We run supervised demonstration flights for one client at its own airfield, and we fit out and maintain the craft there ourselves. We need a single-seat electric multicopter that our small ground crew can handle.

1. Carry one pilot of 75 kg and up to 1.70 m tall, strapped in, with a way in from either side.
2. Hover for 6 minutes with that pilot and land with a fifth of the charge left. Our energy plan allows 72 kW from the batteries in a hover.
3. Give a full thrust of at least 1.3 times the flying weight.
4. Reach the ground under control after the loss of any one motor, battery or flight computer.
5. Keep people who stand beside the craft from touching a blade tip.
6. Fit a hangar bay 4.2 m wide, 4.6 m long and 2.1 m high. Aim for 230 kg without the pilot.
7. Take a level landing on hard ground at a sink rate of 1.3 m/s without lasting deformation.
8. Suit our chargers, which are set for 101 V nominal and 118 V full. Charging is done in the craft. No battery unit that is lifted by hand may weigh over 16 kg.
9. Carry our 10-inch touch screen: 230 x 150 x 20 mm, four M4 threads on a 75 mm square (VESA 75). Add an emergency stop that a sleeve or knee can't press by accident.
10. Stand and fly outdoors in light rain.
11. We will take four craft a year. Aim for a build cost of 120,000 euros each, with no more than 30,000 euros of tooling in all. Where cost and empty mass conflict, cost comes first, as long as the flight needs are met.

Processes and suppliers are open.

**Design reasoning**

## What has to be lifted, and how hard it lands

I reckon with about 280 kg empty, cables included. With the pilot that is 355 kg, or 3.48 kN. It is an estimate until the first craft is weighed.

Skids, cross tubes and frame together give about 830 N/mm, also an estimate. With the rotors still carrying two thirds of the weight W, a sink of 1.3 m/s loads the ground with W/3 + √((W/3)² + k m v²) = 23.5 kN. That is 5.9 kN at each of four brackets if they share it evenly, and everything on board feels about 7.4 g.

## Eight rotors in a 4.2 m bay

Ideal hover power is T^1.5 / √(2ρA), so disc area comes first. The guard adds 0.42 m to a propeller's diameter. A stacked pair is counted as one disc.

| Layout | Disc area | Ideal power | One motor lost |
|---|---|---|---|
| Four corners, two 1.6 m rotors on each | 8.0 m² | 46 kW | its corner keeps a rotor |
| Eight single rotors round the cabin, three to a side | 6.0 m² (0.98 m each) | 54 kW | neighbours help |
| Four single 1.6 m rotors | 8.0 m² | 46 kW | a corner has no lift |

The first wins. The rotors of a pair turn opposite ways, so their torques cancel.

## Torque at every axis

| Motion | Needs | Has |
|---|---|---|
| Eight rotors, endless | 39 N m in hover, 56 N m at full thrust | 42 N m continuous, 60 N m peak |
| The same, one battery lost | 39 x 8/6 = 52 N m | 60 N m peak |
| Two doors, 0 to 70° | about 3 N m (2.5 kg, 0.32 m, axis leaning 21°) | two hinges of 7 N m; a strap at full swing |
| Door latches, 0 to 90° | a hand | detent and end stops |
| Joystick ±15°, altitude lever ±25° | a hand | spring centring; friction brake |

The motors drive directly. At 2,600 rpm the tips run at 218 m/s, so the propeller suits the motor's own speed and a gearbox would only add a failure point. Two 6006 bearings, 35 mm apart, carry 5,050/8 = 631 N of thrust in each motor.

At full thrust an arm lifts 1,260 N. From rotor axis to the outer clamp's face is 1,042 mm, so the 90 x 3 tube (17,260 mm³) sees 76 MPa, against 240 MPa yield. Two clamps 160 mm apart hold its root; the outer one takes 1,260 x 1,215/160 = 9.6 kN.

## Four batteries, crossed over

Two large packs would be too heavy to lift, and losing one would take half the lift. Four packs of about 14 kg each feed two motors of opposite spin on opposite arms. With one pack dead, the remaining thrust stays balanced.

Each pack holds 101 V x 30 Ah = 3.0 kWh. Hover takes 8 x 39 N m at about 2,150 rpm, or 70 kW at the shafts and 78 kW from the batteries at 90% efficiency. The packs themselves turn another 1.2 kW each into heat, so four fifths of 12.1 kWh lasts 7.0 minutes.

Three flight computers each sit on both of two data buses, and both buses reach all eight motor controllers.

## Guards and skins without laminating moulds

Carbon shells would come closer to 230 kg, but rings, cabin, nose and tail would each need large moulds. The tooling limit rules that out for four craft a year. I shape the ring so that flat sheet can make most of it: the duct wall is a cylinder and the outer skirt a cone. Only the rounded inlet needs a forming tool, and the lower lip an extrusion die.

The bore is 1,650 mm, which leaves 25 mm at the tips. The propeller planes lie 228 mm apart inside a ring 286 mm deep. Left and right rings merge at the centre plane.

| Pieces | Material | Process and what it asks |
|---|---|---|
| Cabin frame | 6061-T6 tube | sawn, jig-drilled, welded; straight members |
| Bulkhead, formers, pack cases | 5052-H32 sheet, 1.21 mm | laser, brake; straight flanges |
| Duct liners, skirts | 5052-H32, 0.61 mm | laser, rolled; single curvature |
| Ring lip | 6063-T6 section | extruded, rolled to a hoop |
| Ring crown, nose, tail, neck | ABS | vacuum-formed; draft |
| Side panels, belly; windscreen | ABS; PC | cut flat, bent hot; straight bends |
| Ribs, floor, door frames | plywood | laser |
| Mounts, clamps, skid brackets | 6061-T6 | milled from plate |
| Motor base and bell; shaft | 6061-T6; stainless 304 | turned, milled; bearing journal ground |
| Skid core | 42CrMo4 tube 42 x 2 | bent soft at two diameters, then hardened |
| Cross tubes | 7075-T6 tube 70 x 2 | sawn, drilled |
| Skid sleeves | foam | moulded round the core |
| Sockets, links, avionics case | PA12 | sintered powder; no tool |

Motor kits, bearings, propellers, controllers, cell modules, contactors, harness, hinges and latches are bought.

## Skids that act as springs

Separate dampers would add joints and mass. Instead, the skid cores and cross tubes bend. Hardened steel suits the core: by σ²/E it stores 1,250²/210 against 455²/70 for 7075-T6, 2.5 times as much in the same volume.

The keels need depth. Behind the rear pillar, 5.9 kN at 152 mm makes 900 N m. Alone, a 30 x 60 x 3 tube on edge would see 120 MPa there, and a 30 x 30 x 3 about 340 MPa. The limit beside a weld is about 110 MPa, so a stay from the keel's tail to the pillar takes part of the load.

## Leads past the pilot and into the arms

Sixteen power leads climb the rear of the bulkhead, cross a padded tray at the roof and pass a sealed collar. They run inside the arms and leave through 44 mm ports to finned controllers in the downwash. Signal sockets differ in their number of ways, so a supply lead can't enter a data socket.

At full thrust a motor draws about 190 A, and more on a nearly empty battery, up to its own current at peak torque, 60/0.273 = 220 A. Fuses of 175 A could open then, several at once in flight, so each motor has one of 250 A. Two motors take up to 440 A, too much for a main fuse of 400 A, so that one is rated 500 A. In leads of 25 and 50 mm² this makes 9 A/mm², which warms them by about 0.5 K a second. A short circuit draws about 3,000 A and opens either fuse before its lead is harmed.

The stop button opens all four contactors directly. Its shroud stands 40 mm high, above the 26 mm button. The customer's screen bolts to the panel between stop and landing buttons.

## Assembly and service

1. Weld the frame; fit skid brackets and bulkhead electrics.
2. Bond belly and sides; bring in packs, seat and controls through the doorways, and the floor boards through the open front.
3. Fit doors, tail, nose, neck and skids.
4. Build each arm with its ring and motors, then clamp all four arms between the hub plates on a level fixture.
5. Lower the head on to the cabin and screw its four posts from below.
6. Bond the windscreen, and fit the propellers last.

Charging needs only an open left door. To change a pack, seat and floor come out and the pack rises 192 mm to clear the belt lug on the keel. That is slow, but the packs stay low and under a steel firewall. Whether the floor boards, 1,018 mm long, turn out through a doorway once the nose is on is still to be tried.

## Check against the brief

| Need | Verdict |
|---|---|
| 1. Pilot, two doors | doors met, one on each side, 817 mm high inside the jamb and 552 mm wide behind the console; getting in past it, and headroom for 1.70 m, to be tested in the seat |
| 2. Hover 6 min; 72 kW | 7.0 min calculated with open rings, to be tested, as is the motors' heat at 39 of their 42 N m; power missed, about 78 kW; 72 kW would take 355 x (72/78)^(2/3) = 337 kg in flight, 18 kg less: can the buyer's energy plan bear 78 kW and what the ring grilles add? |
| 3. Thrust 1.3 x weight | 5,050/3,483 = 1.45 calculated, of which the grilles' drag and weight may use up a tenth at most; to be tested |
| 4. One loss | torque suffices as drawn, 52 of 60 N m peak, and has to be reckoned again with the grilles; control, and motor heat above the continuous 42 N m, to be tested |
| 5. Blade tips | covered from the side, but missed for a hand that reaches under the lip, only 11 mm below the lower propeller's plane, or over the ring's top, 47 mm above the upper one's; each ring needs a grille over and under its propellers that keeps fingers off the blades, the lower one hung below the lip, as the pitched blades reach 21 mm under their plane; the toll on thrust, power and mass has to be worked out, since hover already takes 39 of the motors' continuous 42 N m |
| 6. Bay; 230 kg | met, about 3.7 x 4.1 x 1.9 m in a bay of 4.2 x 4.6 x 2.1 m; mass missed, about 280 kg before the ring grilles; can the buyer accept that, as lighter shells would break the tooling limit? |
| 7. Landing at 1.3 m/s | to be tested; the keels rely on their rear stays, whose share of the load has to be worked out before release, as do the stresses in skids, skid bolts and arms at 5.9 kN a bracket and 7.4 g |
| 8. Chargers; 16 kg | met, 101/118 V; about 14 kg a pack |
| 9. Screen; stop | screen met, VESA 75; the stop button lies 14 mm deep in its shroud, to be tested with knee, sleeve and belts on |
| 10. Light rain | drains, sealed bearings and collar; to be tested |
| 11. Cost | not costed; served by sheet, stock tube and few forming tools; before release, the build has to be priced against 120,000 euros, and all forming tools, sleeve moulds and the lip's die against 30,000 |

Weak spots:
- The ring lips are only about 1.5 m above the ground, so nobody may stand under them with the rotors live; the lower grilles must hold off a head too.
- Full thrust is for seconds only: it takes 56 N m from motors that bear 42 N m continuously, and their leads warm up too.
- A tilted landing stresses the frame's welds more than a level one; they need inspection after it.
- The posts seat on both walls of their beams, so tolerance decides which touches first. The foot has to be toleranced or shimmed to bear on the lower wall first, or the roof screw pulls that wall up.
- The cabin has no crash rating; seat, harness anchors, posts and the frame under them must be worked out for a light aircraft's emergency-landing loads.

Open points, not yet in the model that follows:
- Ring grilles, crash loads, landing stresses and the pricing of build and tools hold up its release, and so does the buyer's answer on power.
- The answer on mass does too: cost comes before mass only while the flight needs are met, and hover power isn't.

design.py (build123d, millimetres) builds the pieces and their assembly, and ends with product, the parts list, where each made piece names the folder of its shop programs. Its other words: bodies: what moves as one, the first standing still; joins: how the copies of a body hold; joints: a tree, each at 0 in the pose drawn; stops: copies that meet at the end of a range; cables: drawn only; order: each copy with the way it comes from, and how far; show: about six seconds of the product at work; slings: cloth or cord fast to two bodies; carries: the load of its use; yearly: how many are made in a year; spec: the ratings, loads, sizes and flows of such a product; drives: what moves each axis; tools: tool points with their payload; balances: it walks, flies, swims or balances. Part 1 of 4:

FILE: design.py
"""X points to the craft's right, y forward and z up; the origin is on the ground between the skids."""

from functools import cache
from math import atan2, cos, degrees, hypot, pi, radians, sin, tan

from build123d import *

# Bond lines are drawn 0.2 thick at most, and seams open; the glue fills what the fit leaves, and seams and the roof's openings are sealed

# Screws and sheet
CLEAR = {3: 3.4, 4: 4.5, 5: 5.5, 6: 6.6, 8: 9, 10: 11}
PITCH = {3: 0.5, 4: 0.7, 5: 0.8, 6: 1, 8: 1.25, 10: 1.5}
CAP_HEAD = {3: (5.5, 2.5), 4: (7, 3), 5: (8.5, 4), 6: (10, 5), 8: (13, 6), 10: (16, 8)}  # diameter, key
BUTTON_HEAD = {4: (7.6, 2.2, 2.5), 5: (9.5, 2.75, 3), 6: (10.5, 3.3, 4)}  # diameter, height, key
PAN_HEAD = {2.9: (5.5, 2.4), 3.5: (6.6, 2.9)}
LOCK_NUT = {4: (7, 3.2, 5), 5: (8, 4.7, 6.2), 8: (13, 6.8, 9.2), 10: (16, 8.4, 11.4)}  # across flats, hexagon, height
WASHER = {4: (2.15, 4.5, 0.8), 5: (2.65, 5, 1), 10: (5.25, 10, 2)}  # both radii, thickness
RIVET_NUT = {5: (7, 9, 12)}  # body, countersunk head, length
CLINCH_HOLE, PANEL_NUT_H, SADDLE_WASHER_T, COUNTERSINK, BOARD_T, LID_T = 5.4, 4, 3, 11.2, 1.6, 1.5
THIN, MEDIUM, THICK = 1.21, 1.52, 2.28  # sheet gauges

# Rotor layout: each arm rises outward, and its ring is rolled a little more toward the side
ARM_REACH, ARM_AZIMUTH, ARM_RISE, RING_ROLL = 1335, 50.5, 3, 1.5
HUB_Y, HUB_Z = 90, 1608  # where the four arm axes meet
CORNERS = {"front right": (1, 1), "rear left": (-1, -1), "front left": (-1, 1), "rear right": (1, -1)}

# Ring guard: radii from the rotor axis, heights from the lower lip. Left and right ring merge at the centre plane
RING_R, LIP_R, BORE_R, CROWN_R = 1010, 845, 825, 972
CREASE_Z, RING_H, SPOKE_Z = 217, 286, 125
RING_SHEET, CROWN_WALL, GLUE, SEAM = 0.61, 2.15, 0.05, 0.5
INLET_R, CROWN_EDGE_R, LIP_BEND_R, INLET_DRAFT = 45, 35, 4, 1.5
LIP_T, LIP_RIM_Z, LIP_CONE_Z, SKIRT_FOOT_Z, SKIRT_END, LINER_H = 1, 14, 8, 3, 171, 238
RIB_T, RIB_ANGLES, RIB_WEB, RIB_WINDOW_R, RIB_LEAD = 4, (0, 25, 55, 90, 140, 220, 255, 286, 325), 14, 6, (895, 185)
STRUT_D, STRUT_WALL, STRUT_ANGLES, STRUT_SEAT, STRUT_END = 35, 1.5, (120, 240), 47, 855
ARM_SOCKET, STRUT_SOCKET, SOCKET_WALL, SOCKET_DEPTH = (140, 140), (80, 70), 3, 33
BUTT_W, BUTT_Z, LEAD_HOLE_Z, LEAD_HOLE_D = 40, (16, 215), 58, 10
LINK_W, LINK_Z = 120, (50, 190)
LAMP_Z, NAV_ANGLE, HEAD_ANGLE, STUD_D, LAMP_D = 165, 42, 80, 16, 34
JOINER = [(596, CREASE_Z), (500, 270), (540, CREASE_Z), (470, 150)]  # from the line between two rotor axes, and height

# Motor: radii, and heights from its seat on the mount
MOTOR_R, MOTOR_FLANGE, BASE_H, TOWER_R, DRUM_WALL, BASE_FLOOR, BASE_RIB = 103, 3, 52, 33, 3, 4, 4
TOWER_FOOT_R, TOWER_FOOT_H, FLOOR_VENT, RIM_RELIEF = 38, 14, (55, 70), 3
STATOR_BORE_R, STATOR_R, STATOR_Z, COIL_Z, SLOTS = 74, 95, 10, (5, 57), 36
AIR_GAP, YOKE_R, RING_SCREW_Z, POLES = 1, 100, 57, 42
SHAFT_R, BEARING_R, BEARING_W, BEARING_Z, INNER_LAND_R, OUTER_LAND_R = 15, 27.5, 13, (1, 36), 18.5, 24.5  # two 6006 bearings
SHAFT_END, SHAFT_BORE_R, SHAFT_FLANGE_R, SHAFT_FLANGE_Z, SHOULDER_R, SPIGOT_R, SPIGOT_TOP, RELIEF = -9, 9, 34, 55, 0.8, 12.5, 74, (13.8, 0, 3)
BELL_Z, BELL_TOP, BELL_WALL, BELL_RIM, BELL_VENT, BELL_SPOKE, FLANGE_VENT = 62, 68, 3, 7, (41, 90), 14, (81, 99)
FOOT_SCREW_R, PROP_SCREW_R, RETAINER_SCREW_R, RETAINER_R, RETAINER_H = 48, 27.5, 32.5, 38.5, 12  # six M6 on 96, six M6 on 55
ENCODER, ENCODER_SCREW_X, ENCODER_PLUG, SHAFT_NUT_R, SHAFT_NUT_H = (66, 20), 29, (15, 4.5), 22.5, 9
FIT, SEAT_GRIP, DOWEL_GRIP, RETAINER_GAP = 0.02, 0.005, 0.015, 0.8  # the first three on the radius
PROP_R, PROP_HUB_R, PROP_HUB_H, PROP_PLATE_T = 800, 38, 24, 3.42
BLADE = [(30, 44, 21, 0), (90, 68, 18, 5), (170, 116, 15, 21), (300, 132, 12, 18.8), (500, 108, 8.5, 11.5), (700, 72, 5, 8.3), (PROP_R, 34, 2.5, 7.3)]  # radius, chord, depth, angle

# Mount and arm: x from the rotor axis toward the hub
MOUNT_H, MOUNT_R, MOUNT_BOSS_R, NECK_W, NECK_END, STRUT_BOSS, PILOT_D = 68, 44, 9, 64, 109, (72, 46), 30
SCALLOP_AT, SCALLOP_R = 70, 25
ARM_D, ARM_WALL, ARM_TIP, ARM_ROOT_R = 90, 3, 117, 95
PLUG_END, PLUG_FLOOR, PLUG_BORE, PLUG_GAP, PLUG_SCREWS, DOWEL_X, DOWEL_D = 187, 119, 76, 0.2, (46, 40), 157, 8
ESC_X, ESC, ESC_BOLTS, ESC_FLANGE, SADDLE_T, SADDLE_H, SPLIT = 415, (170, 116, 34), (140, 103), 4, 10, 52, 0.5
PORT_X, PORT_D = 620, 44

# Hub: radii from its axis
CLAMP_R, CLAMP_W, CLAMP_T, CLAMP_BOLT_Y, CLAMP_DOWEL_Y, CLAMP_DOWEL_L = (120, 280), 122, 25, 53, 34, 16
POST_X, POST_Y, POST_D, POST_SPIGOT = 165, 127, 30, 18
PLATE_T, PLATE_GAP, PLATE_R, PLATE_LOBE, PLATE_HOLE = 4.76, 116, 296, 66, 140
STANDOFF_D, STANDOFF_H, STANDOFFS = 12, 35, [(224, 0), (0, 256), (-224, 0), (0, -256)]
COVER, COVER_T, COVER_GAP, GNSS_X = 760, 3, 6, 130

# Cabin: corners of the right half of its section, as (x, z)
BELLY, CHINE, SHOULDER, ROOF = (280, 385), (402, 465), (319, 1350), (210, 1385)
SECTION = [(0, BELLY[1]), BELLY, CHINE, SHOULDER, ROOF, (0, ROOF[1])]
SKIN, EDGE_R, SKIN_DRAFT, SKIN_GAP, BELLY_SEAM = 3, 20, 1.5, 1.5, 302
TAIL_JOINT, TAIL_LAND, TAIL_COLLAR = -320, -345, -352
TAIL_CREASE, TAIL_TOP = (277, -720, 756), (-592, 1290)
TAIL_UNDER = [(-510, 580), (-497, 460), (-415, 385)]  # its underside, as (y, z)
SILL_TOP, SILL_EDGE, SILL_FOOT = (262, -580, 650), (262, -560, 545), (268, -500, 505)
POD_TIP, POD_FOOT, POD_TOP_X = (146, -948, 1150), (190, -685, 885), 190
NOSE_JOINT, NOSE_RAKE, NOSE_COLLAR = 255, 20, 40  # at the roof
NOSE_CHIN, NOSE_KNEE, NOSE_BROW = (255, 835, 500), (250, 770, 865), 430
SCREEN_HALF, SCREEN_LOW, SCREEN_HIGH, SCREEN_LAP, SCREEN_T = 205, 545, 1335, 12, 2
NECK_FOOT, NECK_TOP, NECK_Z, NECK_WALL = (220, 315, 325), (355, 435, 435), 1548, 2  # half width, half length, half diagonal
DRAINS, DRAIN, COLLAR = (430, 120), (12.5, 40), (2, 6, 25)  # the loom collar's wall, flange and height

# Skids: corners of the centre line's front and rear leg, from the cross tube to the runner
CROSS_Y, CROSS_Z, CROSS_D, CROSS_WALL, CROSS_HALF = 452, 320, 70, 2, 346
SKID_D, SKID_WALL, SKID_BEND_R, SKID_START, SKID_BOLT_X = 42, 2, 86, 230, 245  # the core
RUNNER_X, RUNNER_Z = 668, 34
BUSH_WAIST_R, BUSH_WAIST = 23, (256, 333)
SHOE, SHOE_R, SHOE_Y = (40, 1200, 0.91), 140, 57
SKID_LEGS = [[(480, CROSS_Y, CROSS_Z), (655, 635, 265), (RUNNER_X, 800, RUNNER_Z)], [(480, -CROSS_Y, CROSS_Z), (565, -615, 200), (RUNNER_X, -685, RUNNER_Z)]]
SLEEVE_START, SLEEVE_PARTING, SLEEVE_STEP = 350, 38, 40
SLEEVE = [(0, 70, 68), (70, 78, 68), (210, 124, 60), (330, 136, 60), (450, 128, 66), (560, 118, 64), (680, 124, 66), (840, 136, 66)]  # way from the root, width, depth
BRACKET_X, BRACKET_T, BRACKET_HALF, BRACKET_GUSSET, BRACKET_NECK_Z, BRACKET_WALL, CAP_H = 304, 40, 50, 90, 462, 5, 78
CAP_SCREW_Y, KEEL_SCREWS_Y, BRACKET_LUG, SLOT_Z = 42.5, (-10, 70), 15, 476
COVER_BOLT, COVER_BOSS_R, COVER_LAP = (-13, 92), 7, 3

# Frame of square and rectangular tube
TUBE, TUBE_WALL, KEEL_X, BEAM_Z, RAIL_Z, KEEL_REAR, BULKHEAD_Y, FORMER_AHEAD, LAP = 30, 3, 289, 483, 1325, -478, -300, 22, 45
KEEL_H, POST_BEAM = 60, 40
BRACE, BRACE_WALL, BRACE_LEG, FOOT_LEG = 20, 2, 145, 130
STAY_FOOT, STAY_LEAN, STAY_WINDOW = 152, 15, (28, 100)
FLOOR_BEAMS_Y, FOOT_BEAM_Y, ROOF_BEAMS_Y, TRAY, TRAY_RISE = (-285, 105, 495), 585, (-285, 262), (120, 18), 9
HARNESS_Z, HARNESS_X, BELT_Y, ANCHOR_Y, LUG, LUG_T = 990, 70, 150, 60, (70, 25, 20), 6.35  # a lug's foot, the height of its eye, and the radius round that
PACK_X, PACK, TABS_X, TAB, MODULE, PACK_WINDOW, FIREWALL_T = 155, (230, 355, 87), (30, 70), (30, 29), (222, 348, 84), (110, 44), 0.38
FAN, FAN_BORE, FAN_SCREWS, AIR_Y, PLENUM_H, DUCT, DUCT_WALL = (120, 20), 114, 105, 85, 6, (124, 25), 13
FLOOR_HALF, FLOOR_T, FLOOR_FRONT, FLOOR_NOTCH, VENT, VENT_PITCH = 252, 9, 720, (17, 52), (8, 110), 16
LOW_PORT, HIGH_PORT, ROOF_PORT, SIDE_PORT = (0, 430, 150, 64), (0, 1358, 220, 30), (0, -180, 220, 50), (274, 432, 46)
CHIN_PORT_Z, GUARD_WALL, GUARD_LIP = 426, 1.5, 4

# Doors: corners along the cabin and up the side from the chine
DOOR = [(-282, 25), (400, 25), (495, 160), (238, 862), (-282, 862)]
WINDOW = [(-245, 295), (225, 295), (410, 140), (440, 170), (212, 828), (-245, 828)]
DOOR_R, DOOR_GAP, JAMB_LAP, PANE_LAP, DOOR_FRAME_T, DOOR_SWING, SEAL_T = 14, 2, 10, 7, 9, 70, 2.2
HINGE_AT, HINGE, HINGE_SCREWS, HINGE_H = (0.17, 0.72), (58, 56, 4), (42, 36), 7
LATCH, LATCH_HOLE, LATCH_L, LATCH_NUT_H, LATCH_ROOM, TONGUE = (-240, 225), 19, 8, 3, 52, (45, 18, 4)
CHECK_AT, CHECK_STRAP, CHECK_DROP = (300, 192), (25, 1.5), 107
HATCH = [(-541, 1142), (-375, 1187), (-375, 776), (-451, 765), (-553, 745), (-614, 812)]  # as (y, z)
HATCH_T, HATCH_LAP, HATCH_SCREW_IN = 0.91, 20, 10
BLADE_ANTENNA_Z, TAIL_LAMP_Z, TAIL_LAMP_D, RANGEFINDER_Y = 655, 715, 24, 300

# Seat and controls
SEAT_W, SEAT_Y, RECLINE, SEAT_WING, PAD_T, SEAT_PAD, BACK_PAD, STRAP = 400, (88, 250), 35, 70, 25, (370, 290), (370, 520), (45, 2)
HEAD_PAD, HEAD_PAD_Z, TRAY_PAD, ROOF_PAD = (200, 200), 1185, (240, 110, 10), (44, 510, 20)
CONSOLE, CONSOLE_H, CONSOLE_SPAN, STICK_X, STICK_HOLE, STICK_SCREWS, STICK_SWING, LEVER_SWING = (88, 132), 205, 92, 254, 37, 44, 15, 25
STAND_H, PANEL, PANEL_T, PANEL_TILT, DISPLAY, DISPLAY_PORT, VESA = 410, (360, 190), 3.42, 30, (230, 150, 20), (-75, 0, 24), 75
BUTTON_D, SWITCH_D, SWITCH_BODY, SHROUD, CONTROL_X, CONTROL_Y = 22, 12, (34, 34, 28), (60, 40, 2), 148, (-40, 40)

# Electrics on the bulkhead, as (x, z)
CHANNELS_X, FUSE_AT, CONTACTOR_AT, SHUNT_AT = (-180, -60, 60, 180), (-24, 780), (-24, 642), (34, 700)
CONVERTERS_AT, PAST_STAY_Z = [(-330, 700), (-330, 820), (330, 820), (330, 700)], (700, 860, 860, 700)
UNITS = {"Avionics battery": ((-190, 1190), (150, 70, 45)), "Telemetry radio": ((-190, 1050), (100, 60, 22)), "Mission computer": ((-190, 1280), (130, 60, 36))}
CHARGE_AT, CHARGE, CHARGE_HOLE, COMBS_Z, COMB, COMB_SCREW_X, LEAD_D, LEAD_PITCH = (-342, 580), (56, 56, 34), 24, (1060, 1295), (200, 10, 31), 60, 10, 12
CASE_AT, CASE, CASE_WALL, CASE_FEET, DAMPER, LID_SLOT = (187, 1150), (164, 290, 32), 2, (110, 160), 18, (128, 24)
BOARD, SUPPLY, BOARD_GAP, BOARD_Z, BOARD_SCREW_IN, PLUG_IN = (140, 46), (140, 100), 8, 10, 5, 8

# Sockets on the boards, as (x, y); each takes one lead
COMPUTER_ROW, SUPPLY_ROW, SUPPLY_CHANNELS_X = BOARD[1] / 2 - PLUG_IN, SUPPLY[1] / 2 - PLUG_IN, (-40, 0, 40)
COMPUTER_PLUGS = {f"{bus}{k + 1}": (x + 10 * k, COMPUTER_ROW) for bus, x in (("B", -56), ("A", 6)) for k in range(4)}
COMPUTER_PLUGS |= {name: (x, COMPUTER_ROW) for name, x in (("serial", -15.5), ("receiver", -4.5), ("power", 47), ("button", 57))}
SUPPLY_PLUGS = {f"{name} {k + 1}": (x + dx, SUPPLY_ROW) for k, x in enumerate(SUPPLY_CHANNELS_X) for name, dx in (("rail", -12), ("master", -2), ("computer", 10))}
SUPPLY_PLUGS |= {name: (x, -SUPPLY_ROW) for name, x in (("battery", -52), ("rail 4", -38), ("master 4", -26), ("vision", -14), *((f"lamp {k + 1}", 10 * k - 2) for k in range(5)), ("interlock", 52))}


UP, DOWN = (Align.CENTER, Align.CENTER, Align.MIN), (Align.CENTER, Align.CENTER, Align.MAX)
ALONG_X = Rot(0, 90, 0)


def polar(r, angle):
    return r * cos(radians(angle)), r * sin(radians(angle))


def outline(points, r=0):
    """A flat face through the corners, anticlockwise, each rounded to r."""
    area = sum(a[0] * b[1] - a[1] * b[0] for a, b in zip(points, [*points[1:], points[0]]))
    with BuildSketch() as s:
        Polygon(*(points if area > 0 else points[::-1]), align=None)
        if r:
            fillet(s.vertices(), r)
    return s.sketch


def bent_line(points, radii):
    """Straights between the corners, with a radius at each inner one."""
    points = [Vector(p) for p in points]
    edges, last = [], points[0]
    for before, corner, after, r in zip(points, points[1:], points[2:], radii):
        into, out = (corner - before).normalized(), (after - corner).normalized()
        reach = r * tan(radians(into.get_angle(out) / 2))
        start, end = corner - into * reach, corner + out * reach
        edges += [Edge.make_line(last, start), Edge.make_tangent_arc(start, into, end)]
        last = end
    return edges + [Edge.make_line(last, points[-1])]


def strip(points, radii, t):
    """The section of a bent sheet: it lies t thick to the right of the line."""
    points = [Vector(p) for p in points]
    ways = [(b - a).normalized() for a, b in zip(points, points[1:])]
    rights = [Vector(w.Y, -w.X) for w in ways]
    mitres = [rights[0], *((a + b) / (1 + a.dot(b)) for a, b in zip(rights, rights[1:])), rights[-1]]
    other = [p + m * t for p, m in zip(points, mitres)]
    wider = [r + (t if a.cross(b).Z > 0 else -t) for r, a, b in zip(radii, ways, ways[1:])]
    ends = [Edge.make_line(points[k], other[k]) for k in (0, -1)]
    face = Face(Wire(bent_line(points, radii) + bent_line(other, wider) + ends))
    return Sketch([face if face.normal_at().Z > 0 else -face])


def lathe_line(corners):
    """Corners as (r, z); a third number breaks that corner with a chamfer."""
    points = []
    for before, corner, after in zip([corners[-1], *corners], corners, [*corners[1:], corners[0]]):
        here = Vector(corner[:2])
        ends = [here + (Vector(other[:2]) - here).normalized() * corner[2] for other in (before, after)] if corner[2:] else [here]
        points += [(end.X, end.Y) for end in ends]
    return points


def section(corners):
    """Half the section of a turned piece, ready to revolve about z."""
    return Plane.XZ * outline(lathe_line(corners))


def windows(inner, outer, rib, r, first=0):
    """Six round-cornered windows between two radii, parted by ribs."""
    with BuildSketch() as s:
        Circle(outer)
        Circle(inner, mode=Mode.SUBTRACT)
        with PolarLocations(outer / 2, 6, first):
            Rectangle(outer + 2, rib, mode=Mode.SUBTRACT)
        fillet([v for v in s.vertices() if any(e.geom_type == GeomType.LINE and v in e.vertices() for e in s.edges())], r)
    return s.sketch


def fold(plane, a, b, angle, t, r=None):
    """The bend on the edge from a to b of a panel that lies left of it, and the plane of the next panel.
    That plane starts in the middle of the bend's end, with y running on."""
    a, b, up, r = plane.from_local_coords(a), plane.from_local_coords(b), plane.z_dir, r or inner_radius(t)
    back = (a - b).normalized()
    hinge = Axis(a + up * (t + r), back) if angle > 0 else Axis(a - up * r, -back)
    edge = Face(Wire.make_polygon([a, b, b + up * t, a + up * t]))
    start = Edge.make_line((a + b) / 2, (a + b) / 2 + up).rotate(hinge, abs(angle))
    return Solid.revolve(edge, abs(angle), hinge), Plane(start @ 0, x_dir=back, z_dir=start % 0)


def inner_radius(t):
    return round(t + 0.7)


def setback(angle, t):
    """From a bend's outside corner back to where the flat ends."""
    return (inner_radius(t) + t) * tan(radians(abs(angle) / 2))


def flange(plane, a, b, angle, t, length, holes=(), width=None):
    """A bend with a panel after it; holes are (x, y, diameter). Gives both solids and the panel's plane."""
    bend, on = fold(plane, a, b, angle, t)
    with BuildSketch() as s:
        Rectangle(width or (Vector(b) - Vector(a)).length, length, align=(Align.CENTER, Align.MIN))
        fillet(s.vertices().group_by(Axis.Y)[-1], 4)
        for x, y, d in holes:
            with Locations((x, y)):
                Circle(d / 2, mode=Mode.SUBTRACT)
    return [bend, Solid.extrude(on * s.face(), on.z_dir * t)], on


def grid(dx, dy):
    return [(sx * dx / 2, sy * dy / 2) for sx in (1, -1) for sy in (1, -1)]


def circle_of(r, count, first=0):
    return [polar(r, first + 360 * k / count) for k in range(count)]


# ---------------------------------------------------------------- standard parts


def shank(d, length):
    return [(d / 2, 0), (d / 2, -length, min(0.6, 0.12 * d)), (0, -length)]


def make_cap_screw(d, length):
    """ISO 4762"""
    head, key = CAP_HEAD[d]
    with BuildPart() as p:
        revolve(section([(0, d), (head / 2, d, 0.1 * d), (head / 2, 0), *shank(d, length)]))
        with BuildSketch(Plane.XY.offset(d)):
            RegularPolygon(key / 2, 6, major_radius=False)
        extrude(amount=-0.55 * d, mode=Mode.SUBTRACT)
    return p.part


def make_button_screw(d, length):
    """ISO 7380"""
    head, height, key = BUTTON_HEAD[d]
    with BuildPart() as p:
        revolve(section([(0, height), (0.4 * d, height), (0.45 * head, 0.42 * height), (head / 2, 0.15 * height), (head / 2, 0), *shank(d, length)]))
        with BuildSketch(Plane.XY.offset(height)):
            RegularPolygon(key / 2, 6, major_radius=False)
        extrude(amount=-0.6 * height, mode=Mode.SUBTRACT)
    return p.part


def make_countersunk_screw(d, length):
    """ISO 10642"""
    with BuildPart() as p:
        revolve(section([(0, 0), (1.12 * d, 0), (d / 2, -0.62 * d), *shank(d, length)[1:]]))
        with BuildSketch():
            RegularPolygon(BUTTON_HEAD[d][2] / 2, 6, major_radius=False)
        extrude(amount=-0.4 * d, mode=Mode.SUBTRACT)
    return p.part


def make_tapping_screw(d, length):
    head, height = PAN_HEAD[d]
    with BuildPart() as p:
        revolve(section([(0, height), (head / 2, height, 0.4 * height), (head / 2, 0), (d / 2, 0), (d / 2, 0.8 * d - length), (0.1 * d, -length), (0, -length)]))
        with Locations((0, 0, height)):
            for turn in (0, 90):
                Box(0.9 * d, 0.2 * d, height, rotation=(0, 0, turn), mode=Mode.SUBTRACT)
    return p.part


def make_lock_nut(d):
    """ISO 10511"""
    flats, hexagon, height = LOCK_NUT[d]
    with BuildPart() as p:
        with BuildSketch():
            RegularPolygon(flats / 2, 6, major_radius=False)
        extrude(amount=hexagon)
        revolve(section([(0, hexagon), (0.47 * flats, hexagon), (0.4 * flats, height), (0, height)]))
        Hole(d / 2)
    return p.part


def make_panel_nut(d):
    with BuildPart() as p:
        with BuildSketch():
            RegularPolygon(d / 2 + 2.5, 6, major_radius=False)
            Circle(d / 2, mode=Mode.SUBTRACT)
        extrude(amount=PANEL_NUT_H)
    return p.part


def make_clinch_nut():
    with BuildPart() as p:
        revolve(section([(2, -0.9), (CLINCH_HOLE / 2, -0.9), (CLINCH_HOLE / 2, 0), (3.95, 0), (3.95, 2), (2, 2)]))
    return p.part


def make_rivet_nut(d):
    """Flush in a tube's wall; drawn without the bulge that setting raises behind the wall"""
    body, head, length = RIVET_NUT[d]
    with BuildPart() as p:
        revolve(section([(d / 2, -length), (body / 2, -length, 0.3), (body / 2, (body - head) / 2), (head / 2, 0), (d / 2 + 0.2, 0), (d / 2 + 0.2, -d), (d / 2, -d)]))
    return p.part


def make_washer(d):
    """ISO 7089"""
    inner, outer, t = WASHER[d]
    with BuildPart() as p:
        Cylinder(outer, t, align=UP)
        Hole(inner)
    return p.part


def make_saddle_washer():
    """Gives a bolt's head or nut a flat seat on the cross tube, which lies along x."""
    with BuildPart() as p:
        Cylinder(10, CROSS_D / 2 + SADDLE_WASHER_T, align=UP)
        Cylinder(CROSS_D / 2, 40, rotation=(0, 90, 0), mode=Mode.SUBTRACT)
        Hole(4.2, CROSS_D)
    return p.part


def ring_profile(inner, outer, height, edge=0.3):
    return [(inner, 0, edge), (outer, 0, edge), (outer, height, edge), (inner, height, edge)]


def make_ring(inner, outer, height, edge=0.3):
    """A bearing ring or a spacer."""
    with BuildPart() as p:
        revolve(section(ring_profile(inner, outer, height, edge)))
    return p.part


def make_pin(d, length, edge):
    """A dowel or a disc magnet."""
    with BuildPart() as p:
        Cylinder(d / 2, length, align=UP)
        chamfer(p.edges().filter_by(GeomType.CIRCLE), edge)
    return p.part


# ---------------------------------------------------------------- motors

BEARING_TOP = BEARING_Z[1] + BEARING_W
SPACER_H = BEARING_Z[1] - BEARING_Z[0] - BEARING_W
INNER_SPACER, OUTER_SPACER = (SHAFT_R + 0.05, INNER_LAND_R, SPACER_H), (OUTER_LAND_R, BEARING_R - 0.05, SPACER_H)
FOOT_SCREWS, PROP_SCREWS = circle_of(FOOT_SCREW_R, 6, 30), circle_of(PROP_SCREW_R, 6)
BELL_SCREWS, RETAINER_SCREWS, BELL_SEAT = circle_of(PROP_SCREW_R, 3, 30), circle_of(RETAINER_SCREW_R, 3, 90), BELL_TOP - 2.5
RING_SCREWS = [Rot(0, 0, angle) * Pos(MOTOR_R, 0, RING_SCREW_Z) * ALONG_X for angle in range(0, 360, 60)]
JOURNAL_R = SHAFT_R + SEAT_GRIP  # ground k5; the base is bored J7, since the retainer clamps the outer rings
BASE_PROFILE = [(BEARING_R, 0, 0.5), (MOTOR_R, 0, 0.5), (MOTOR_R, MOTOR_FLANGE, 0.5), (STATOR_BORE_R + 3, MOTOR_FLANGE), (STATOR_BORE_R + 3, STATOR_Z), (STATOR_BORE_R - FIT, STATOR_Z),
                (STATOR_BORE_R - FIT, BASE_H, 0.8), (OUTER_LAND_R, BASE_H, 0.5), (OUTER_LAND_R, BEARING_TOP), (BEARING_R, BEARING_TOP)]
SHAFT_PROFILE = [(3.05, SHAFT_END), (SHAFT_R, SHAFT_END, 1), (SHAFT_R, RELIEF[1]), (RELIEF[0], RELIEF[1]), (RELIEF[0], RELIEF[2]), (JOURNAL_R, RELIEF[2]), (JOURNAL_R, BEARING_TOP), (INNER_LAND_R, BEARING_TOP),
                 (INNER_LAND_R, SHAFT_FLANGE_Z), (SHAFT_FLANGE_R, SHAFT_FLANGE_Z, 0.5), (SHAFT_FLANGE_R, BELL_Z, 0.5), (SPIGOT_R - FIT, BELL_Z), (SPIGOT_R - FIT, SPIGOT_TOP, 0.8),
                 (SHAFT_BORE_R, SPIGOT_TOP), (SHAFT_BORE_R, RELIEF[2] + 2), (0, RELIEF[2] + 2), (0, SHAFT_END + 3), (3.05, SHAFT_END + 3)]
BELL_PROFILE = [(SPIGOT_R, BELL_Z, 0.6), (YOKE_R - BELL_RIM, BELL_Z), (YOKE_R - BELL_RIM, BASE_H + 0.5, RIM_RELIEF), (YOKE_R - GLUE, BASE_H + 0.5, 0.5), (YOKE_R - GLUE, BELL_Z), (MOTOR_R, BELL_Z),
                (MOTOR_R, BELL_Z + BELL_WALL), (PROP_HUB_R, BELL_TOP), (SPIGOT_R, BELL_TOP)]
RETAINER_PROFILE = [(OUTER_LAND_R, -RETAINER_H, 0.5), (RETAINER_R - FIT, -RETAINER_H, 0.8), (RETAINER_R - FIT, -RETAINER_GAP), (BEARING_R - FIT, -RETAINER_GAP), (BEARING_R - FIT, BEARING_Z[0], 0.3), (OUTER_LAND_R, BEARING_Z[0])]


def base_pockets(inner):
    return windows(inner, STATOR_BORE_R - DRUM_WALL, BASE_RIB, 7)


def base_drains():
    return windows(*FLOOR_VENT, BASE_RIB + 2, 7)


def make_motor_base():
    """Bearing tower, six ribs, the drum for the stator and a vented flange; rain leaves each pocket by a window in its floor"""
    with BuildPart() as p:
        revolve(section(BASE_PROFILE))
        for r, floor in ((TOWER_R, TOWER_FOOT_H), (TOWER_FOOT_R, BASE_FLOOR)):
            extrude(Plane.XY.offset(floor) * base_pockets(r), amount=BASE_H, mode=Mode.SUBTRACT)
        extrude(base_drains(), amount=BASE_FLOOR, mode=Mode.SUBTRACT)
        extrude(windows(*FLANGE_VENT, 8, 7, 30), amount=MOTOR_FLANGE, mode=Mode.SUBTRACT)
        with Locations(*FOOT_SCREWS):
            Hole(CLEAR[6] / 2)
        with Locations(*RETAINER_SCREWS):
            Cylinder(2, 11, align=UP, mode=Mode.SUBTRACT)
    return p.part


def make_motor_shaft():
    """Non-magnetic, with the encoder's magnet in its foot and M30 x 1.5 for a KMK 6 nut; both shoulders that bend have a radius"""
    with BuildPart() as p:
        revolve(section(SHAFT_PROFILE))
        fillet([e for e in p.edges().filter_by(GeomType.CIRCLE) if (round(e.radius, 1), round(e.arc_center.Z)) in ((SHAFT_R, BEARING_TOP), (INNER_LAND_R, SHAFT_FLANGE_Z))], SHOULDER_R)
        with Locations(*PROP_SCREWS):
            Hole(3)
        with Locations(*BELL_SCREWS):
            Hole(2)
    return p.part


def make_motor_bell():
    """Its windows cool the coils, and let a driver through to the foot screws; the magnet ring is bonded and screwed to its rim"""
    with BuildPart() as p:
        revolve(section(BELL_PROFILE))
        extrude(Plane.XY.offset(BELL_Z) * windows(*BELL_VENT, BELL_SPOKE, 7), amount=BELL_TOP - BELL_Z, mode=Mode.SUBTRACT)
        with Locations(*PROP_SCREWS):
            Hole(CLEAR[6] / 2)
        with Locations(Pos(0, 0, BELL_TOP)), Locations(*BELL_SCREWS):
            CounterBoreHole(CLEAR[4] / 2, 4.1, BELL_TOP - BELL_SEAT)
        with Locations(*RING_SCREWS):
            Hole(2, 12)
    return p.part


def make_retainer():
    """Stands clear of the base, so that it clamps the outer rings; it centres the motor in its mount and carries the encoder"""
    with BuildPart() as p:
        revolve(section(RETAINER_PROFILE))
        with Locations(*RETAINER_SCREWS):
            Hole(CLEAR[4] / 2)
        with Locations(*circle_of(ENCODER_SCREW_X, 2)):
            Hole(1.5)
    return p.part


def make_shaft_nut():
    """KMK 6, with a locking insert"""
    with BuildPart() as p:
        revolve(section([(SHAFT_R, 0), (SHAFT_NUT_R, 0), (SHAFT_NUT_R, SHAFT_NUT_H - 2), (INNER_LAND_R, SHAFT_NUT_H), (SHAFT_R, SHAFT_NUT_H)]))
        with PolarLocations(SHAFT_NUT_R, 4):
            Box(4, 5, 20, mode=Mode.SUBTRACT)
    return p.part


def make_stator():
    """A wound stack, sold with its magnet ring as a frameless motor"""
    with BuildPart() as p:
        revolve(Pos(0, 0, STATOR_Z) * section(ring_profile(STATOR_BORE_R, STATOR_R, BASE_H - STATOR_Z, 0.6)))
        with Locations((0, 0, COIL_Z[0])), PolarLocations(STATOR_R - 10.5, SLOTS):
            Box(14, 11, COIL_Z[1] - COIL_Z[0], align=UP)
    return p.part


def make_magnet_ring():
    with BuildPart() as p:
        revolve(section([(YOKE_R, STATOR_Z), (MOTOR_R, STATOR_Z), (MOTOR_R, BELL_Z), (YOKE_R, BELL_Z, 0.6)]))
        with Locations((0, 0, STATOR_Z)), PolarLocations(STATOR_R + AIR_GAP, POLES):
            Box(YOKE_R - STATOR_R, 12, BASE_H - STATOR_Z, align=(Align.MIN, Align.CENTER, Align.MIN))
        with Locations(*RING_SCREWS):
            Hole(CLEAR[4] / 2, 4)
    return p.part


def make_encoder_board():
    with BuildPart() as p:
        with BuildSketch():
            RectangleRounded(*ENCODER, 4)
            with Locations(*circle_of(ENCODER_SCREW_X, 2)):
                Circle(1.6, mode=Mode.SUBTRACT)
        extrude(amount=BOARD_T)
    return p.part


def make_propeller(spin):
    """Two fixed-pitch blades; spin is 1 for anticlockwise from above."""
    sections = []
    for r, chord, depth, angle in BLADE:
        nose, tail = (spin * chord / 2, 0), (-spin * chord / 2, 0)
        side = lambda share: Edge.make_spline([Vector(*at) for at in (nose, (spin * 0.4 * chord, 0.7 * share * depth), (spin * 0.15 * chord, share * depth), (-spin * 0.2 * chord, 0.7 * share * depth), tail)], parameters=[0, 1, 2.5, 4.5, 6.3])
        sections.append(Wire([side(0.55), side(-0.45)]).moved(Pos(r, 0, 0) * Rot(spin * angle, 0, 0) * Plane.YZ.location))
    blade = Solid.make_loft(sections)
    with BuildPart() as p:
        Cylinder(PROP_HUB_R, PROP_HUB_H)
        add([blade, blade.rotate(Axis.Z, 180)])
        Hole(SPIGOT_R)
        with Locations(*PROP_SCREWS):
            Hole(CLEAR[6] / 2)
    return p.part


def make_propeller_plate():
    with BuildPart() as p:
        with BuildSketch():
            Circle(PROP_HUB_R)
            Circle(SPIGOT_R, mode=Mode.SUBTRACT)
            with Locations(*PROP_SCREWS):
                Circle(CLEAR[6] / 2, mode=Mode.SUBTRACT)
        extrude(amount=PROP_PLATE_T)
    return p.part


# ---------------------------------------------------------------- ring guards


def arm_place(sx, sy):
    """On the hub's axis, with x out along the arm."""
    return Pos(0, HUB_Y, HUB_Z) * Rot(0, 0, 90 * (1 - sx) + sx * sy * ARM_AZIMUTH) * Rot(0, -ARM_RISE, 0)


def spoke_place(sx, sy):
    """Where the arm's axis meets the rotor axis, with x toward the hub."""
    return arm_place(sx, sy) * Rot(-sx * sy * RING_ROLL, 0, 0) * Pos(ARM_REACH, 0, 0) * Rot(0, 0, 180)


def ring_place(sx, sy):
    """On the rotor axis at the lower lip, with x away from the centre plane."""
    lip = Plane(spoke_place(sx, sy) * Pos(0, 0, -SPOKE_Z))
    side = Vector(sx, 0, 0)
    return Plane(lip.origin, x_dir=side - lip.z_dir * side.dot(lip.z_dir), z_dir=lip.z_dir).location


# The front right ring, seen from its own axis; the rear left one is its copy, the other two its mirror image
CENTRE_PLANE = Plane(ring_place(1, 1).inverse() * Plane.YZ.offset(SEAM / 2).location)
TO_HUB = Plane(ring_place(1, 1).inverse() * spoke_place(1, 1)).x_dir
ARM_ANGLE = degrees(atan2(TO_HUB.Y, TO_HUB.X))
SLOPE = (RING_R - LIP_R) / CREASE_Z
SLANT = hypot(1, SLOPE)
LINER_BACK = BORE_R + RING_SHEET + GLUE
THROAT_TOP = LINER_BACK + (RING_H - CREASE_Z) * tan(radians(INLET_DRAFT))


def cone_r(z, depth=0):
    """The skirt's radius at that height, so deep under its outside."""
    return LIP_R + SLOPE * z - depth * SLANT


def centre_x(z):
    """Where the centre plane lies at that height."""
    return CENTRE_PLANE.intersect(Axis((0, 0, z), (1, 0, 0))).X


def crown_line(past=0):
    """Inlet, top and bevel, run on below the crease."""
    run = lambda top, foot: (foot + (foot - top) * past / (RING_H - CREASE_Z), CREASE_Z - past)
    return [run(THROAT_TOP, LINER_BACK), (THROAT_TOP, RING_H), (CROWN_R, RING_H), run(CROWN_R, RING_R)], [INLET_R, CROWN_EDGE_R]


LIP_DEPTH = RING_SHEET + GLUE + LIP_T
LIP_LINE = [(LINER_BACK + LIP_T, LIP_RIM_Z), (LINER_BACK + LIP_T, LIP_T), (cone_r(LIP_T, LIP_DEPTH), LIP_T), (cone_r(LIP_CONE_Z, LIP_DEPTH), LIP_CONE_Z)], [LIP_BEND_R] * 2


def lamp_seat(angle):
    """On the skirt's outside, looking out of it."""
    return Rot(0, 0, angle) * Plane((cone_r(LAMP_Z), 0, LAMP_Z), x_dir=(0, 1, 0), z_dir=(1, 0, -SLOPE)).location


@cache
def skirt_face(inner, hand):
    """The outside of half a skirt, from the side seam to the centre plane."""
    generator = Edge.make_line(*((cone_r(z), 0, z) for z in (SKIRT_FOOT_Z, CREASE_Z - 1)))
    start = degrees(SEAM / 2 / RING_R)
    face = Face.revolve(generator.rotate(Axis.Z, -SKIRT_END if inner else start), SKIRT_END - start, Axis.Z).split(CENTRE_PLANE).face()
    return face if hand > 0 else face.mirror(Plane.XZ)


def skirt_holes(inner, hand, lamps):
    """Each as its seat on the outside, its diameter and its depth."""
    arm = (Rot(0, 0, hand * ARM_ANGLE) * Pos(RING_R - 20, 0, SPOKE_Z) * Rot(0, 90, 0), ARM_D + 4, 110)
    return [arm] if inner else [(lamp_seat(hand * angle), STUD_D + 0.5, 8) for angle in (NAV_ANGLE, HEAD_ANGLE) if lamps]


def make_skirt(inner, hand, lamps=False):
    """Half of the outer cone. The arm passes through the inner half; the outer half of a front ring carries the lamps."""
    face = skirt_face(inner, hand)
    with BuildPart() as p:
        thicken(face, amount=RING_SHEET if face.normal_at().Z > 0 else -RING_SHEET)
        for seat, d, depth in skirt_holes(inner, hand, lamps):
            with Locations(seat):
                Hole(d / 2, depth)
    return p.part


def make_crown():
    """The inlet, the flat top and the bevel, cut off where it meets its neighbour."""
    with BuildPart() as p:
        with BuildSketch(Plane.XZ):
            add(strip(*crown_line(10), CROWN_WALL))
        revolve()
        split(bisect_by=Plane.XY.offset(CREASE_Z))
        split(bisect_by=Plane.YZ.offset(centre_x(RING_H)))
    return p.part


def make_lip():
    """The lower edge: a hoop of extruded section, to which liner and skirt are bonded. Its butt is welded, and drawn whole"""
    with BuildPart() as p:
        with BuildSketch(Plane.XZ):
            add(strip(*LIP_LINE, LIP_T))
        revolve()
    return p.part


def make_rolled_strip(r, width, length, t):
    """Rolled about z to the inner radius r, with its middle on x."""
    arc = degrees(width / r)
    with BuildPart() as p:
        with BuildSketch(Plane.XZ.rotated((0, 0, -arc / 2))):
            with Locations((r + t / 2, 0)):
                Rectangle(t, length)
        revolve(revolution_arc=arc)
    return p.part


LINER_W = 2 * pi * BORE_R / 3 - SEAM


def make_liner(spoke_d):
    """A third of the duct wall, with a spoke through its middle; it laps the crown's throat. The lamp leads pass above the arm."""
    with BuildPart() as p:
        with Locations((0, 0, LINER_H / 2 - SPOKE_Z)):
            add(make_rolled_strip(BORE_R, LINER_W, LINER_H, RING_SHEET))
        with BuildSketch(Plane.YZ.offset(BORE_R - 5)):
            Circle(spoke_d / 2 + 0.5)
            if spoke_d == ARM_D:
                with Locations((0, LEAD_HOLE_Z)):
                    Circle(LEAD_HOLE_D / 2 + 2)
        extrude(amount=10, mode=Mode.SUBTRACT)
    return p.part


def make_butt_strap():
    """Bonded behind each seam of the liner, it closes the duct wall to a hoop"""
    return make_rolled_strip(LINER_BACK, BUTT_W, BUTT_Z[1] - BUTT_Z[0], RING_SHEET)


def make_rib():
    """A former between liner, skirt and crown; the lamp leads run through its window"""
    (throat, _, bevel, crease), low, high = crown_line()[0], LIP_RIM_Z + 2, CREASE_Z - 2
    with BuildPart() as p:
        with BuildSketch() as s:
            add(outline([(LINER_BACK, low), (cone_r(low, RING_SHEET + GLUE), low), (cone_r(high, RING_SHEET + GLUE), high), (RING_R - 10, high), (RING_R - 10, CREASE_Z), (LINER_BACK + 6, CREASE_Z), (LINER_BACK + 6, high), (LINER_BACK, high)]))
            add(crown_room(GLUE, 0))
            core = offset(s.sketch, -RIB_WEB - RIB_WINDOW_R, mode=Mode.PRIVATE)
            offset(core, RIB_WINDOW_R, mode=Mode.SUBTRACT)
        extrude(amount=RIB_T / 2, both=True)
    return p.part

def crown_room(gap, past):
    """The section under the crown, down to past below the crease."""
    band = strip(*crown_line(past + 10), CROWN_WALL + gap)
    with BuildSketch() as s:
        add(Face(Wire([*(edges := bent_line(*crown_line(past + 5))), Edge.make_line(edges[-1] @ 1, edges[0] @ 0)])))
        add(band, mode=Mode.SUBTRACT)
        split(bisect_by=Plane.XZ.offset(past - CREASE_Z), keep=Keep.BOTTOM)
    return s.sketch


def make_socket(spoke_d, size, blind):
    """Bonded behind the liner, it takes a spoke's end; an arm's socket also keeps the lamp leads off the liner's edge"""
    with BuildPart() as p:
        with BuildSketch(Plane.YZ.offset(BORE_R - 10)):
            RectangleRounded(*size, 12)
        extrude(amount=20)
        Cylinder(LINER_BACK + SOCKET_WALL, 200, mode=Mode.INTERSECT)
        with BuildSketch(Plane.YZ.offset(BORE_R - 10)):
            Circle(spoke_d / 2 + SOCKET_WALL + 1)
        extrude(amount=SOCKET_DEPTH + 10)
        Cylinder(LINER_BACK, 200, mode=Mode.SUBTRACT)
        with BuildSketch(Plane.YZ.offset(BORE_R - 10)):
            Circle(spoke_d / 2 + 0.1)
            if not blind:
                with Locations((0, LEAD_HOLE_Z)):
                    Circle(LEAD_HOLE_D / 2)
        extrude(amount=STRUT_END - BORE_R + 10 if blind else 60, mode=Mode.SUBTRACT)
    return p.part


def make_link():
    """Bonded behind the liner and to its twin on the other ring"""
    with BuildPart() as p:
        with Locations((-BORE_R, 0, LINK_Z[0])):
            Box(80, LINK_W, LINK_Z[1] - LINK_Z[0], align=UP)
        split(bisect_by=CENTRE_PLANE.offset(GLUE - SEAM / 2))
        Cylinder(LINER_BACK, 600, mode=Mode.SUBTRACT)
        with BuildSketch(Plane.YZ.offset(-BORE_R - 6).shift_origin((-BORE_R - 6, 0, sum(LINK_Z) / 2))):
            with GridLocations(LINK_W / 2 - 4, 64, 2, 2):
                RectangleRounded(LINK_W / 2 - 14, 54, 6)
        extrude(amount=-40, mode=Mode.SUBTRACT)
    return p.part


def make_joiner():
    """Fairs the notch where the creases of two rings meet."""
    edges = bent_line(*crown_line())
    rim = [edges[3] @ 0, (0, RING_H), (0, 0), (cone_r(0), 0), edges[4] @ 1]
    body = Face(Wire([*edges[3:], *(Edge.make_line(a, b) for a, b in zip(rim, rim[1:]))]))
    ring = Solid.revolve(Plane.XZ * body, 360, Axis.Z).moved(Pos(GLUE, -HUB_Y, -HUB_Z) * ring_place(1, 1))
    corners = [(Pos(0, -HUB_Y, -HUB_Z) * ring_place(1, 1) * Pos(centre_x(z), y, z)).position for y, z in JOINER]
    with BuildPart() as p:
        extrude(Plane.YZ * outline([(c.Y, c.Z) for c in corners]), amount=60, both=True)
        add([ring, ring.mirror(Plane.YZ)], mode=Mode.SUBTRACT)
    return p.part


# ---------------------------------------------------------------- arms and hub

RISE = tan(radians(ARM_RISE))
MID_R = sum(CLAMP_R) / 2
PLATE_Z = [HUB_Z + MID_R * RISE - PLATE_GAP / 2 - PLATE_T, HUB_Z + MID_R * RISE + PLATE_GAP / 2]  # undersides
CLAMP_H = [PLATE_GAP / 2 + (r - MID_R) * RISE for r in CLAMP_R]
POST_BEAM_Z = RAIL_Z + (TUBE + POST_BEAM) / 2
POST_FOOT, POST_H = POST_BEAM - TUBE_WALL, PLATE_Z[0] - POST_BEAM_Z - POST_BEAM / 2
PLUG_PROFILE = [(11, NECK_END - 4), (PILOT_D / 2 - FIT, NECK_END - 4, 0.5), (PILOT_D / 2 - FIT, NECK_END), (ARM_D / 2, NECK_END, 0.5), (ARM_D / 2, ARM_TIP), (ARM_D / 2 - ARM_WALL - PLUG_GAP, ARM_TIP),
                (ARM_D / 2 - ARM_WALL - PLUG_GAP, PLUG_END, 1), (PLUG_BORE / 2, PLUG_END, 0.5), (PLUG_BORE / 2, PLUG_FLOOR), (11, PLUG_FLOOR)]
POST_PROFILE = [(5, -POST_FOOT), (POST_SPIGOT / 2 - 0.15, -POST_FOOT, 0.8), (POST_SPIGOT / 2 - 0.15, 0), (POST_D / 2, 0), (POST_D / 2, POST_H, 0.5), (5, POST_H), (5, POST_H - 28), (0, POST_H - 28), (0, 28 - POST_FOOT), (5, 28 - POST_FOOT)]
STANDOFF_PROFILE = [(2.5, 0), (STANDOFF_D / 2, 0, 0.5), (STANDOFF_D / 2, STANDOFF_H, 0.5), (2.5, STANDOFF_H), (2.5, STANDOFF_H - 12), (0, STANDOFF_H - 12), (0, 12), (2.5, 12)]


def hub_place(sx, sy):
    """On the hub's axis at ground level, with x toward that corner."""
    return Pos(0, HUB_Y, 0) * Rot(0, 0, 90 * (1 - sx) + sx * sy * ARM_AZIMUTH)


def make_mount():
    """Two motors sit on it back to back; the arm's plug is screwed to its neck, and two struts are bonded in"""
    reach, wide = STRUT_BOSS
    with BuildPart() as p:
        with BuildSketch() as plan:
            Circle(MOUNT_R + MOUNT_BOSS_R + 3)
            Rectangle(NECK_END, NECK_W, align=(Align.MIN, Align.CENTER))
            for angle in STRUT_ANGLES:
                Rectangle(reach, wide, align=(Align.MIN, Align.CENTER), rotation=angle)
            fillet([v for v in plan.vertices() if hypot(v.X, v.Y) < reach - 10], 10)
            Circle(RETAINER_R, mode=Mode.SUBTRACT)
            with PolarLocations(SCALLOP_AT, 3, 60):
                Circle(SCALLOP_R, mode=Mode.SUBTRACT)
            with Locations((NECK_END - 34, 0)):
                RectangleRounded(40, PILOT_D + 2, 10, mode=Mode.SUBTRACT)
        extrude(amount=MOUNT_H / 2, both=True)
        chamfer([e for e in p.edges().filter_by(GeomType.CIRCLE) if abs(e.radius - RETAINER_R) < 0.01], 0.4)
        for up in (0, 180):
            with Locations(Rot(up, 0, 0) * Pos(0, 0, MOUNT_H / 2)), Locations(*FOOT_SCREWS):
                Hole(3, 15)
        with Locations(Pos(NECK_END, 0, 0) * ALONG_X):
            Hole(PILOT_D / 2, NECK_END - RETAINER_R + 6)
            with Locations(*grid(*PLUG_SCREWS[::-1])):
                Hole(4, 20)
        with Locations(*(Rot(0, 0, angle) * Pos(reach, 0, 0) * ALONG_X for angle in STRUT_ANGLES)):
            Hole(STRUT_D / 2 + GLUE, reach - STRUT_SEAT)
    return p.part


def make_plug():
    """Bonded in the arm's tip. The safety dowel is tight in the arm alone, and glue fills its play in the plug"""
    with BuildPart() as p:
        revolve(section(PLUG_PROFILE))
        with Locations(*grid(*PLUG_SCREWS[::-1])):
            Hole(CLEAR[8] / 2)
        with Locations(Pos(0, 0, DOWEL_X) * ALONG_X):
            Hole(CLEAR[DOWEL_D] / 2)
    return p.part


def arm_bolt(hand):
    """The upright cross bolt of the inner clamp, where the arm hardly bends, seen from the rotor axis."""
    return spoke_place(1, hand).inverse() * hub_place(1, hand) * Pos(CLAMP_R[0], 0, HUB_Z + CLAMP_R[0] * RISE)


def make_arm(hand):
    """The cross bolt sets the ring's roll, so there is a left and a right one"""
    with BuildPart() as p:
        with BuildSketch(Plane.YZ.offset(ARM_TIP)):
            Circle(ARM_D / 2)
            Circle(ARM_D / 2 - ARM_WALL, mode=Mode.SUBTRACT)
        extrude(amount=ARM_REACH - ARM_ROOT_R - ARM_TIP)
        with Locations((DOWEL_X, 0, 0)):
            Hole(DOWEL_D / 2 - DOWEL_GRIP)
        with Locations(Pos(PORT_X, 0, 0) * Rot(90, 0, 0)):
            Hole(PORT_D / 2)
        with Locations(arm_bolt(hand)):
            Hole(CLEAR[8] / 2)
    return p.part


def make_strut():
    with BuildPart() as p:
        with BuildSketch(Plane.YZ.offset(STRUT_SEAT)):
            Circle(STRUT_D / 2)
            Circle(STRUT_D / 2 - STRUT_WALL, mode=Mode.SUBTRACT)
        extrude(amount=STRUT_END - STRUT_SEAT)
    return p.part


def make_grommet():
    """Guards the cables where they leave the arm, and takes the tube's curve"""
    with BuildPart() as p:
        Cylinder(PORT_D / 2 + 4, ARM_D, align=UP)
        with Locations(ALONG_X):
            Cylinder(ARM_D / 2 + GLUE, 80, mode=Mode.SUBTRACT)
        Cylinder(PORT_D / 2 - 0.3, ARM_D, align=UP)
        with Locations(ALONG_X):
            Cylinder(ARM_D / 2 + 1.5, 80, mode=Mode.INTERSECT)
            Cylinder(ARM_D / 2 - ARM_WALL - 0.5, 80, mode=Mode.SUBTRACT)
        Hole(PORT_D / 2 - 1.5)
    return p.part


def make_clamp(width, height, thick, bolts_y, bolt, split=0, seat_r=ARM_D / 2, rise=0):
    """Half of a split clamp under the arm"""
    with BuildPart() as p:
        with Locations((0, 0, -split)):
            Box(thick, width, height - split, align=DOWN)
        with Locations(Rot(0, 90 - rise, 0)):
            Hole(seat_r)
        with Locations(*((0, y) for y in bolts_y)):
            Hole(CLEAR[bolt] / 2)
    return p.part


def make_hub_clamp(height):
    """Bonded to the arm and dowelled to its plate. The halves close solid, so their bolts take full torque; an outer clamp's middle hole feeds the glue"""
    with BuildPart() as p:
        add(make_clamp(CLAMP_W, height, CLAMP_T, (-CLAMP_BOLT_Y, 0, CLAMP_BOLT_Y), 8, seat_r=ARM_D / 2 + GLUE, rise=ARM_RISE))
        with Locations((0, -CLAMP_DOWEL_Y, -height), (0, CLAMP_DOWEL_Y, -height)):
            Cylinder(DOWEL_D / 2 - DOWEL_GRIP, CLAMP_DOWEL_L - 3, align=UP, mode=Mode.SUBTRACT)
    return p.part


def make_saddle():
    return make_clamp(ESC[1], SADDLE_H, SADDLE_T, (-ESC_BOLTS[1] / 2, ESC_BOLTS[1] / 2), 5, SPLIT)


def make_controller():
    """Potted, with its fins in the downwash: supply and both buses enter at +x, the phases leave at -x"""
    length, width, height = ESC
    with BuildPart() as p:
        with BuildSketch():
            RectangleRounded(length, width, 6)
            with Locations(*grid(*ESC_BOLTS)):
                Circle(CLEAR[5] / 2, mode=Mode.SUBTRACT)
        extrude(amount=ESC_FLANGE)
        Box(length, width - 32, height, align=UP)
        with Locations((0, 0, height)), GridLocations(11, 0, 15, 1):
            Box(2.5, width - 32, 12, align=UP)
        with Locations(Pos(0, 0, height - 12) * ALONG_X), GridLocations(0, 22, 1, 3):
            Cylinder(7, length + 16)
    return p.part


def hub_holes(y, middle=False):
    """From the hub's axis: a pair in each clamp, and the cross bolts if asked."""
    places = [(r, side * y) for r in CLAMP_R for side in (1, -1)] + [(CLAMP_R[0], 0)] * middle
    return [tuple((Pos(0, -HUB_Y, 0) * hub_place(*corner) * Pos(at)).position)[:2] for corner in CORNERS.values() for at in places]


HUB_BOLTS, HUB_DOWELS, POSTS = hub_holes(CLAMP_BOLT_Y, True), hub_holes(CLAMP_DOWEL_Y), grid(2 * POST_X, 2 * POST_Y)


def make_hub_plate():
    """One above and one below the arm clamps"""
    lobe = [Vector(PLATE_R, y).rotate(Axis.Z, ARM_AZIMUTH) for y in (-PLATE_LOBE, PLATE_LOBE)]
    quarter = [(v.X, v.Y) for v in lobe]
    half = quarter + [(-x, y) for x, y in quarter[::-1]]
    with BuildPart() as p:
        with BuildSketch():
            add(outline(half + [(-x, -y) for x, y in half], 12))
            Circle(PLATE_HOLE / 2, mode=Mode.SUBTRACT)
            for turn in (0, 180):
                add(outline([(108, 0), (208, -134), (208, 134)], 10).rotate(Axis.Z, turn), mode=Mode.SUBTRACT)
                add(outline([(0, 128), (98, 240), (-98, 240)], 10).rotate(Axis.Z, turn), mode=Mode.SUBTRACT)
            for places, d in ((HUB_BOLTS, CLEAR[8]), (HUB_DOWELS, DOWEL_D + 2 * DOWEL_GRIP), (POSTS, CLEAR[10]), (STANDOFFS, CLEAR[5])):
                with Locations(*places):
                    Circle(d / 2, mode=Mode.SUBTRACT)
        extrude(amount=PLATE_T)
    return p.part


def make_post():
    """Hangs the cabin under the hub; its foot reaches through the post beam to the lower wall"""
    with BuildPart() as p:
        revolve(section(POST_PROFILE))
    return p.part


def make_standoff():
    with BuildPart() as p:
        revolve(section(STANDOFF_PROFILE))
    return p.part


def make_hub_cover():
    """Closes the gap between the four rings, and carries the satellite antennas"""
    with BuildPart() as p:
        with BuildSketch() as s:
            Rectangle(COVER, COVER)
            with Locations(*((at.X, at.Y - HUB_Y) for at in ((ring_place(*c) * Pos(0, 0, CREASE_Z)).position for c in CORNERS.values()))):
                Circle(RING_R + COVER_GAP, mode=Mode.SUBTRACT)
            fillet(s.vertices(), 10)
            with Locations(*STANDOFFS):
                Circle(CLEAR[5] / 2, mode=Mode.SUBTRACT)
            with Locations(*circle_of(GNSS_X, 2)):
                Circle(STUD_D / 2 + 0.2, mode=Mode.SUBTRACT)
        extrude(amount=COVER_T)
    return p.part


# ---------------------------------------------------------------- cabin skins


def facet(a, b, c, inside=(0, 0, 850)):
    """The plane through three corners, looking outward."""
    n = (Vector(b) - Vector(a)).cross(Vector(c) - Vector(a))
    return Plane(a, z_dir=n if n.dot(Vector(a) - Vector(inside)) > 0 else -n)


def across(p, q, inside=(0, 0, 850)):
    """A facet that runs straight across the cabin, through two (y, z)."""
    return facet((0, *p), (0, *q), (100, *p), inside)


def hull(facets):
    """The body inside these facets and their mirror images."""
    with BuildPart() as p:
        Box(2000, 3000, 2000, align=UP)
        for f in facets:
            for side in (1, -1) if abs(f.z_dir.X) > 1e-6 else (1,):
                split(bisect_by=Plane((side * f.origin.X, f.origin.Y, f.origin.Z), z_dir=(side * f.z_dir.X, f.z_dir.Y, f.z_dir.Z)), keep=Keep.BOTTOM)
    return p.part


def walls(draft=0):
    """Belly, bilge, side, shoulder and roof; with draft they close in toward the tail."""
    return [Plane((x0, TAIL_LAND, z0), z_dir=Vector(z1 - z0, 0, x0 - x1).normalized() - Vector(0, tan(radians(draft)), 0)) for (x0, z0), (x1, z1) in zip(SECTION, SECTION[1:])]


def side_x(z):
    return CHINE[0] + (SHOULDER[0] - CHINE[0]) * (z - CHINE[1]) / (SHOULDER[1] - CHINE[1])


def joint_y(z):
    return NOSE_JOINT + (ROOF[1] - z) * tan(radians(NOSE_RAKE))


QUARTER = facet((side_x(CHINE[1]) - 1, TAIL_COLLAR, CHINE[1]), (side_x(SHOULDER[1]) - 1, TAIL_COLLAR, SHOULDER[1]), TAIL_CREASE)
NOSE_PLANE = Plane((0, NOSE_JOINT, ROOF[1]), x_dir=(1, 0, 0), z_dir=(0, cos(radians(NOSE_RAKE)), sin(radians(NOSE_RAKE))))


def rounded_shell(sharp, mouth, wall):
    """The full body and the hollow shell of a formed piece that is open at the plane mouth, with all other edges rounded."""
    at_mouth = lambda shape: abs(mouth.to_local_coords(shape.center()).Z) < 0.01
    outer = sharp.solid().fillet(EDGE_R, [e for e in sharp.edges() if not at_mouth(e)])
    shell = offset(outer, -wall, openings=[f for f in outer.faces() if at_mouth(f)], mode=Mode.PRIVATE)
    return outer, shell.solid()


@cache
def tail_form():
    """The tail with its pod above and the sill under its overhang."""
    mouth, top = Plane.XZ.offset(-TAIL_JOINT - 30), across(TAIL_TOP, (TAIL_COLLAR, ROOF[1] - 1))
    with BuildPart() as p:
        add(hull([*walls(SKIN_DRAFT), QUARTER, across(TAIL_CREASE[1:], TAIL_TOP), top, across(*TAIL_UNDER[1:]), mouth.reverse()]))
        lead, foot = (tuple(2 * a - b for a, b in zip(end, TAIL_UNDER[0])) for end in (TAIL_CREASE[1:], TAIL_UNDER[1]))
        extrude(Plane.YZ * outline([lead, TAIL_UNDER[0], foot, (lead[0], foot[1])]), amount=500, both=True, mode=Mode.SUBTRACT)
        within = (0, -520, 600)
        add(hull([across(SILL_TOP[1:], SILL_EDGE[1:], within), across(SILL_EDGE[1:], SILL_FOOT[1:], within), facet(SILL_TOP, SILL_EDGE, SILL_FOOT, within), Plane.XZ.offset(480).reverse(), Plane.XY.offset(720)]))
        within = (0, -640, 1100)
        add(hull([top, across(POD_TIP[1:], POD_FOOT[1:], within), facet(POD_TIP, POD_FOOT, (POD_TOP_X, *TAIL_TOP), within), Plane.XZ.offset(560).reverse()]))
    return rounded_shell(p.part, mouth, SKIN)
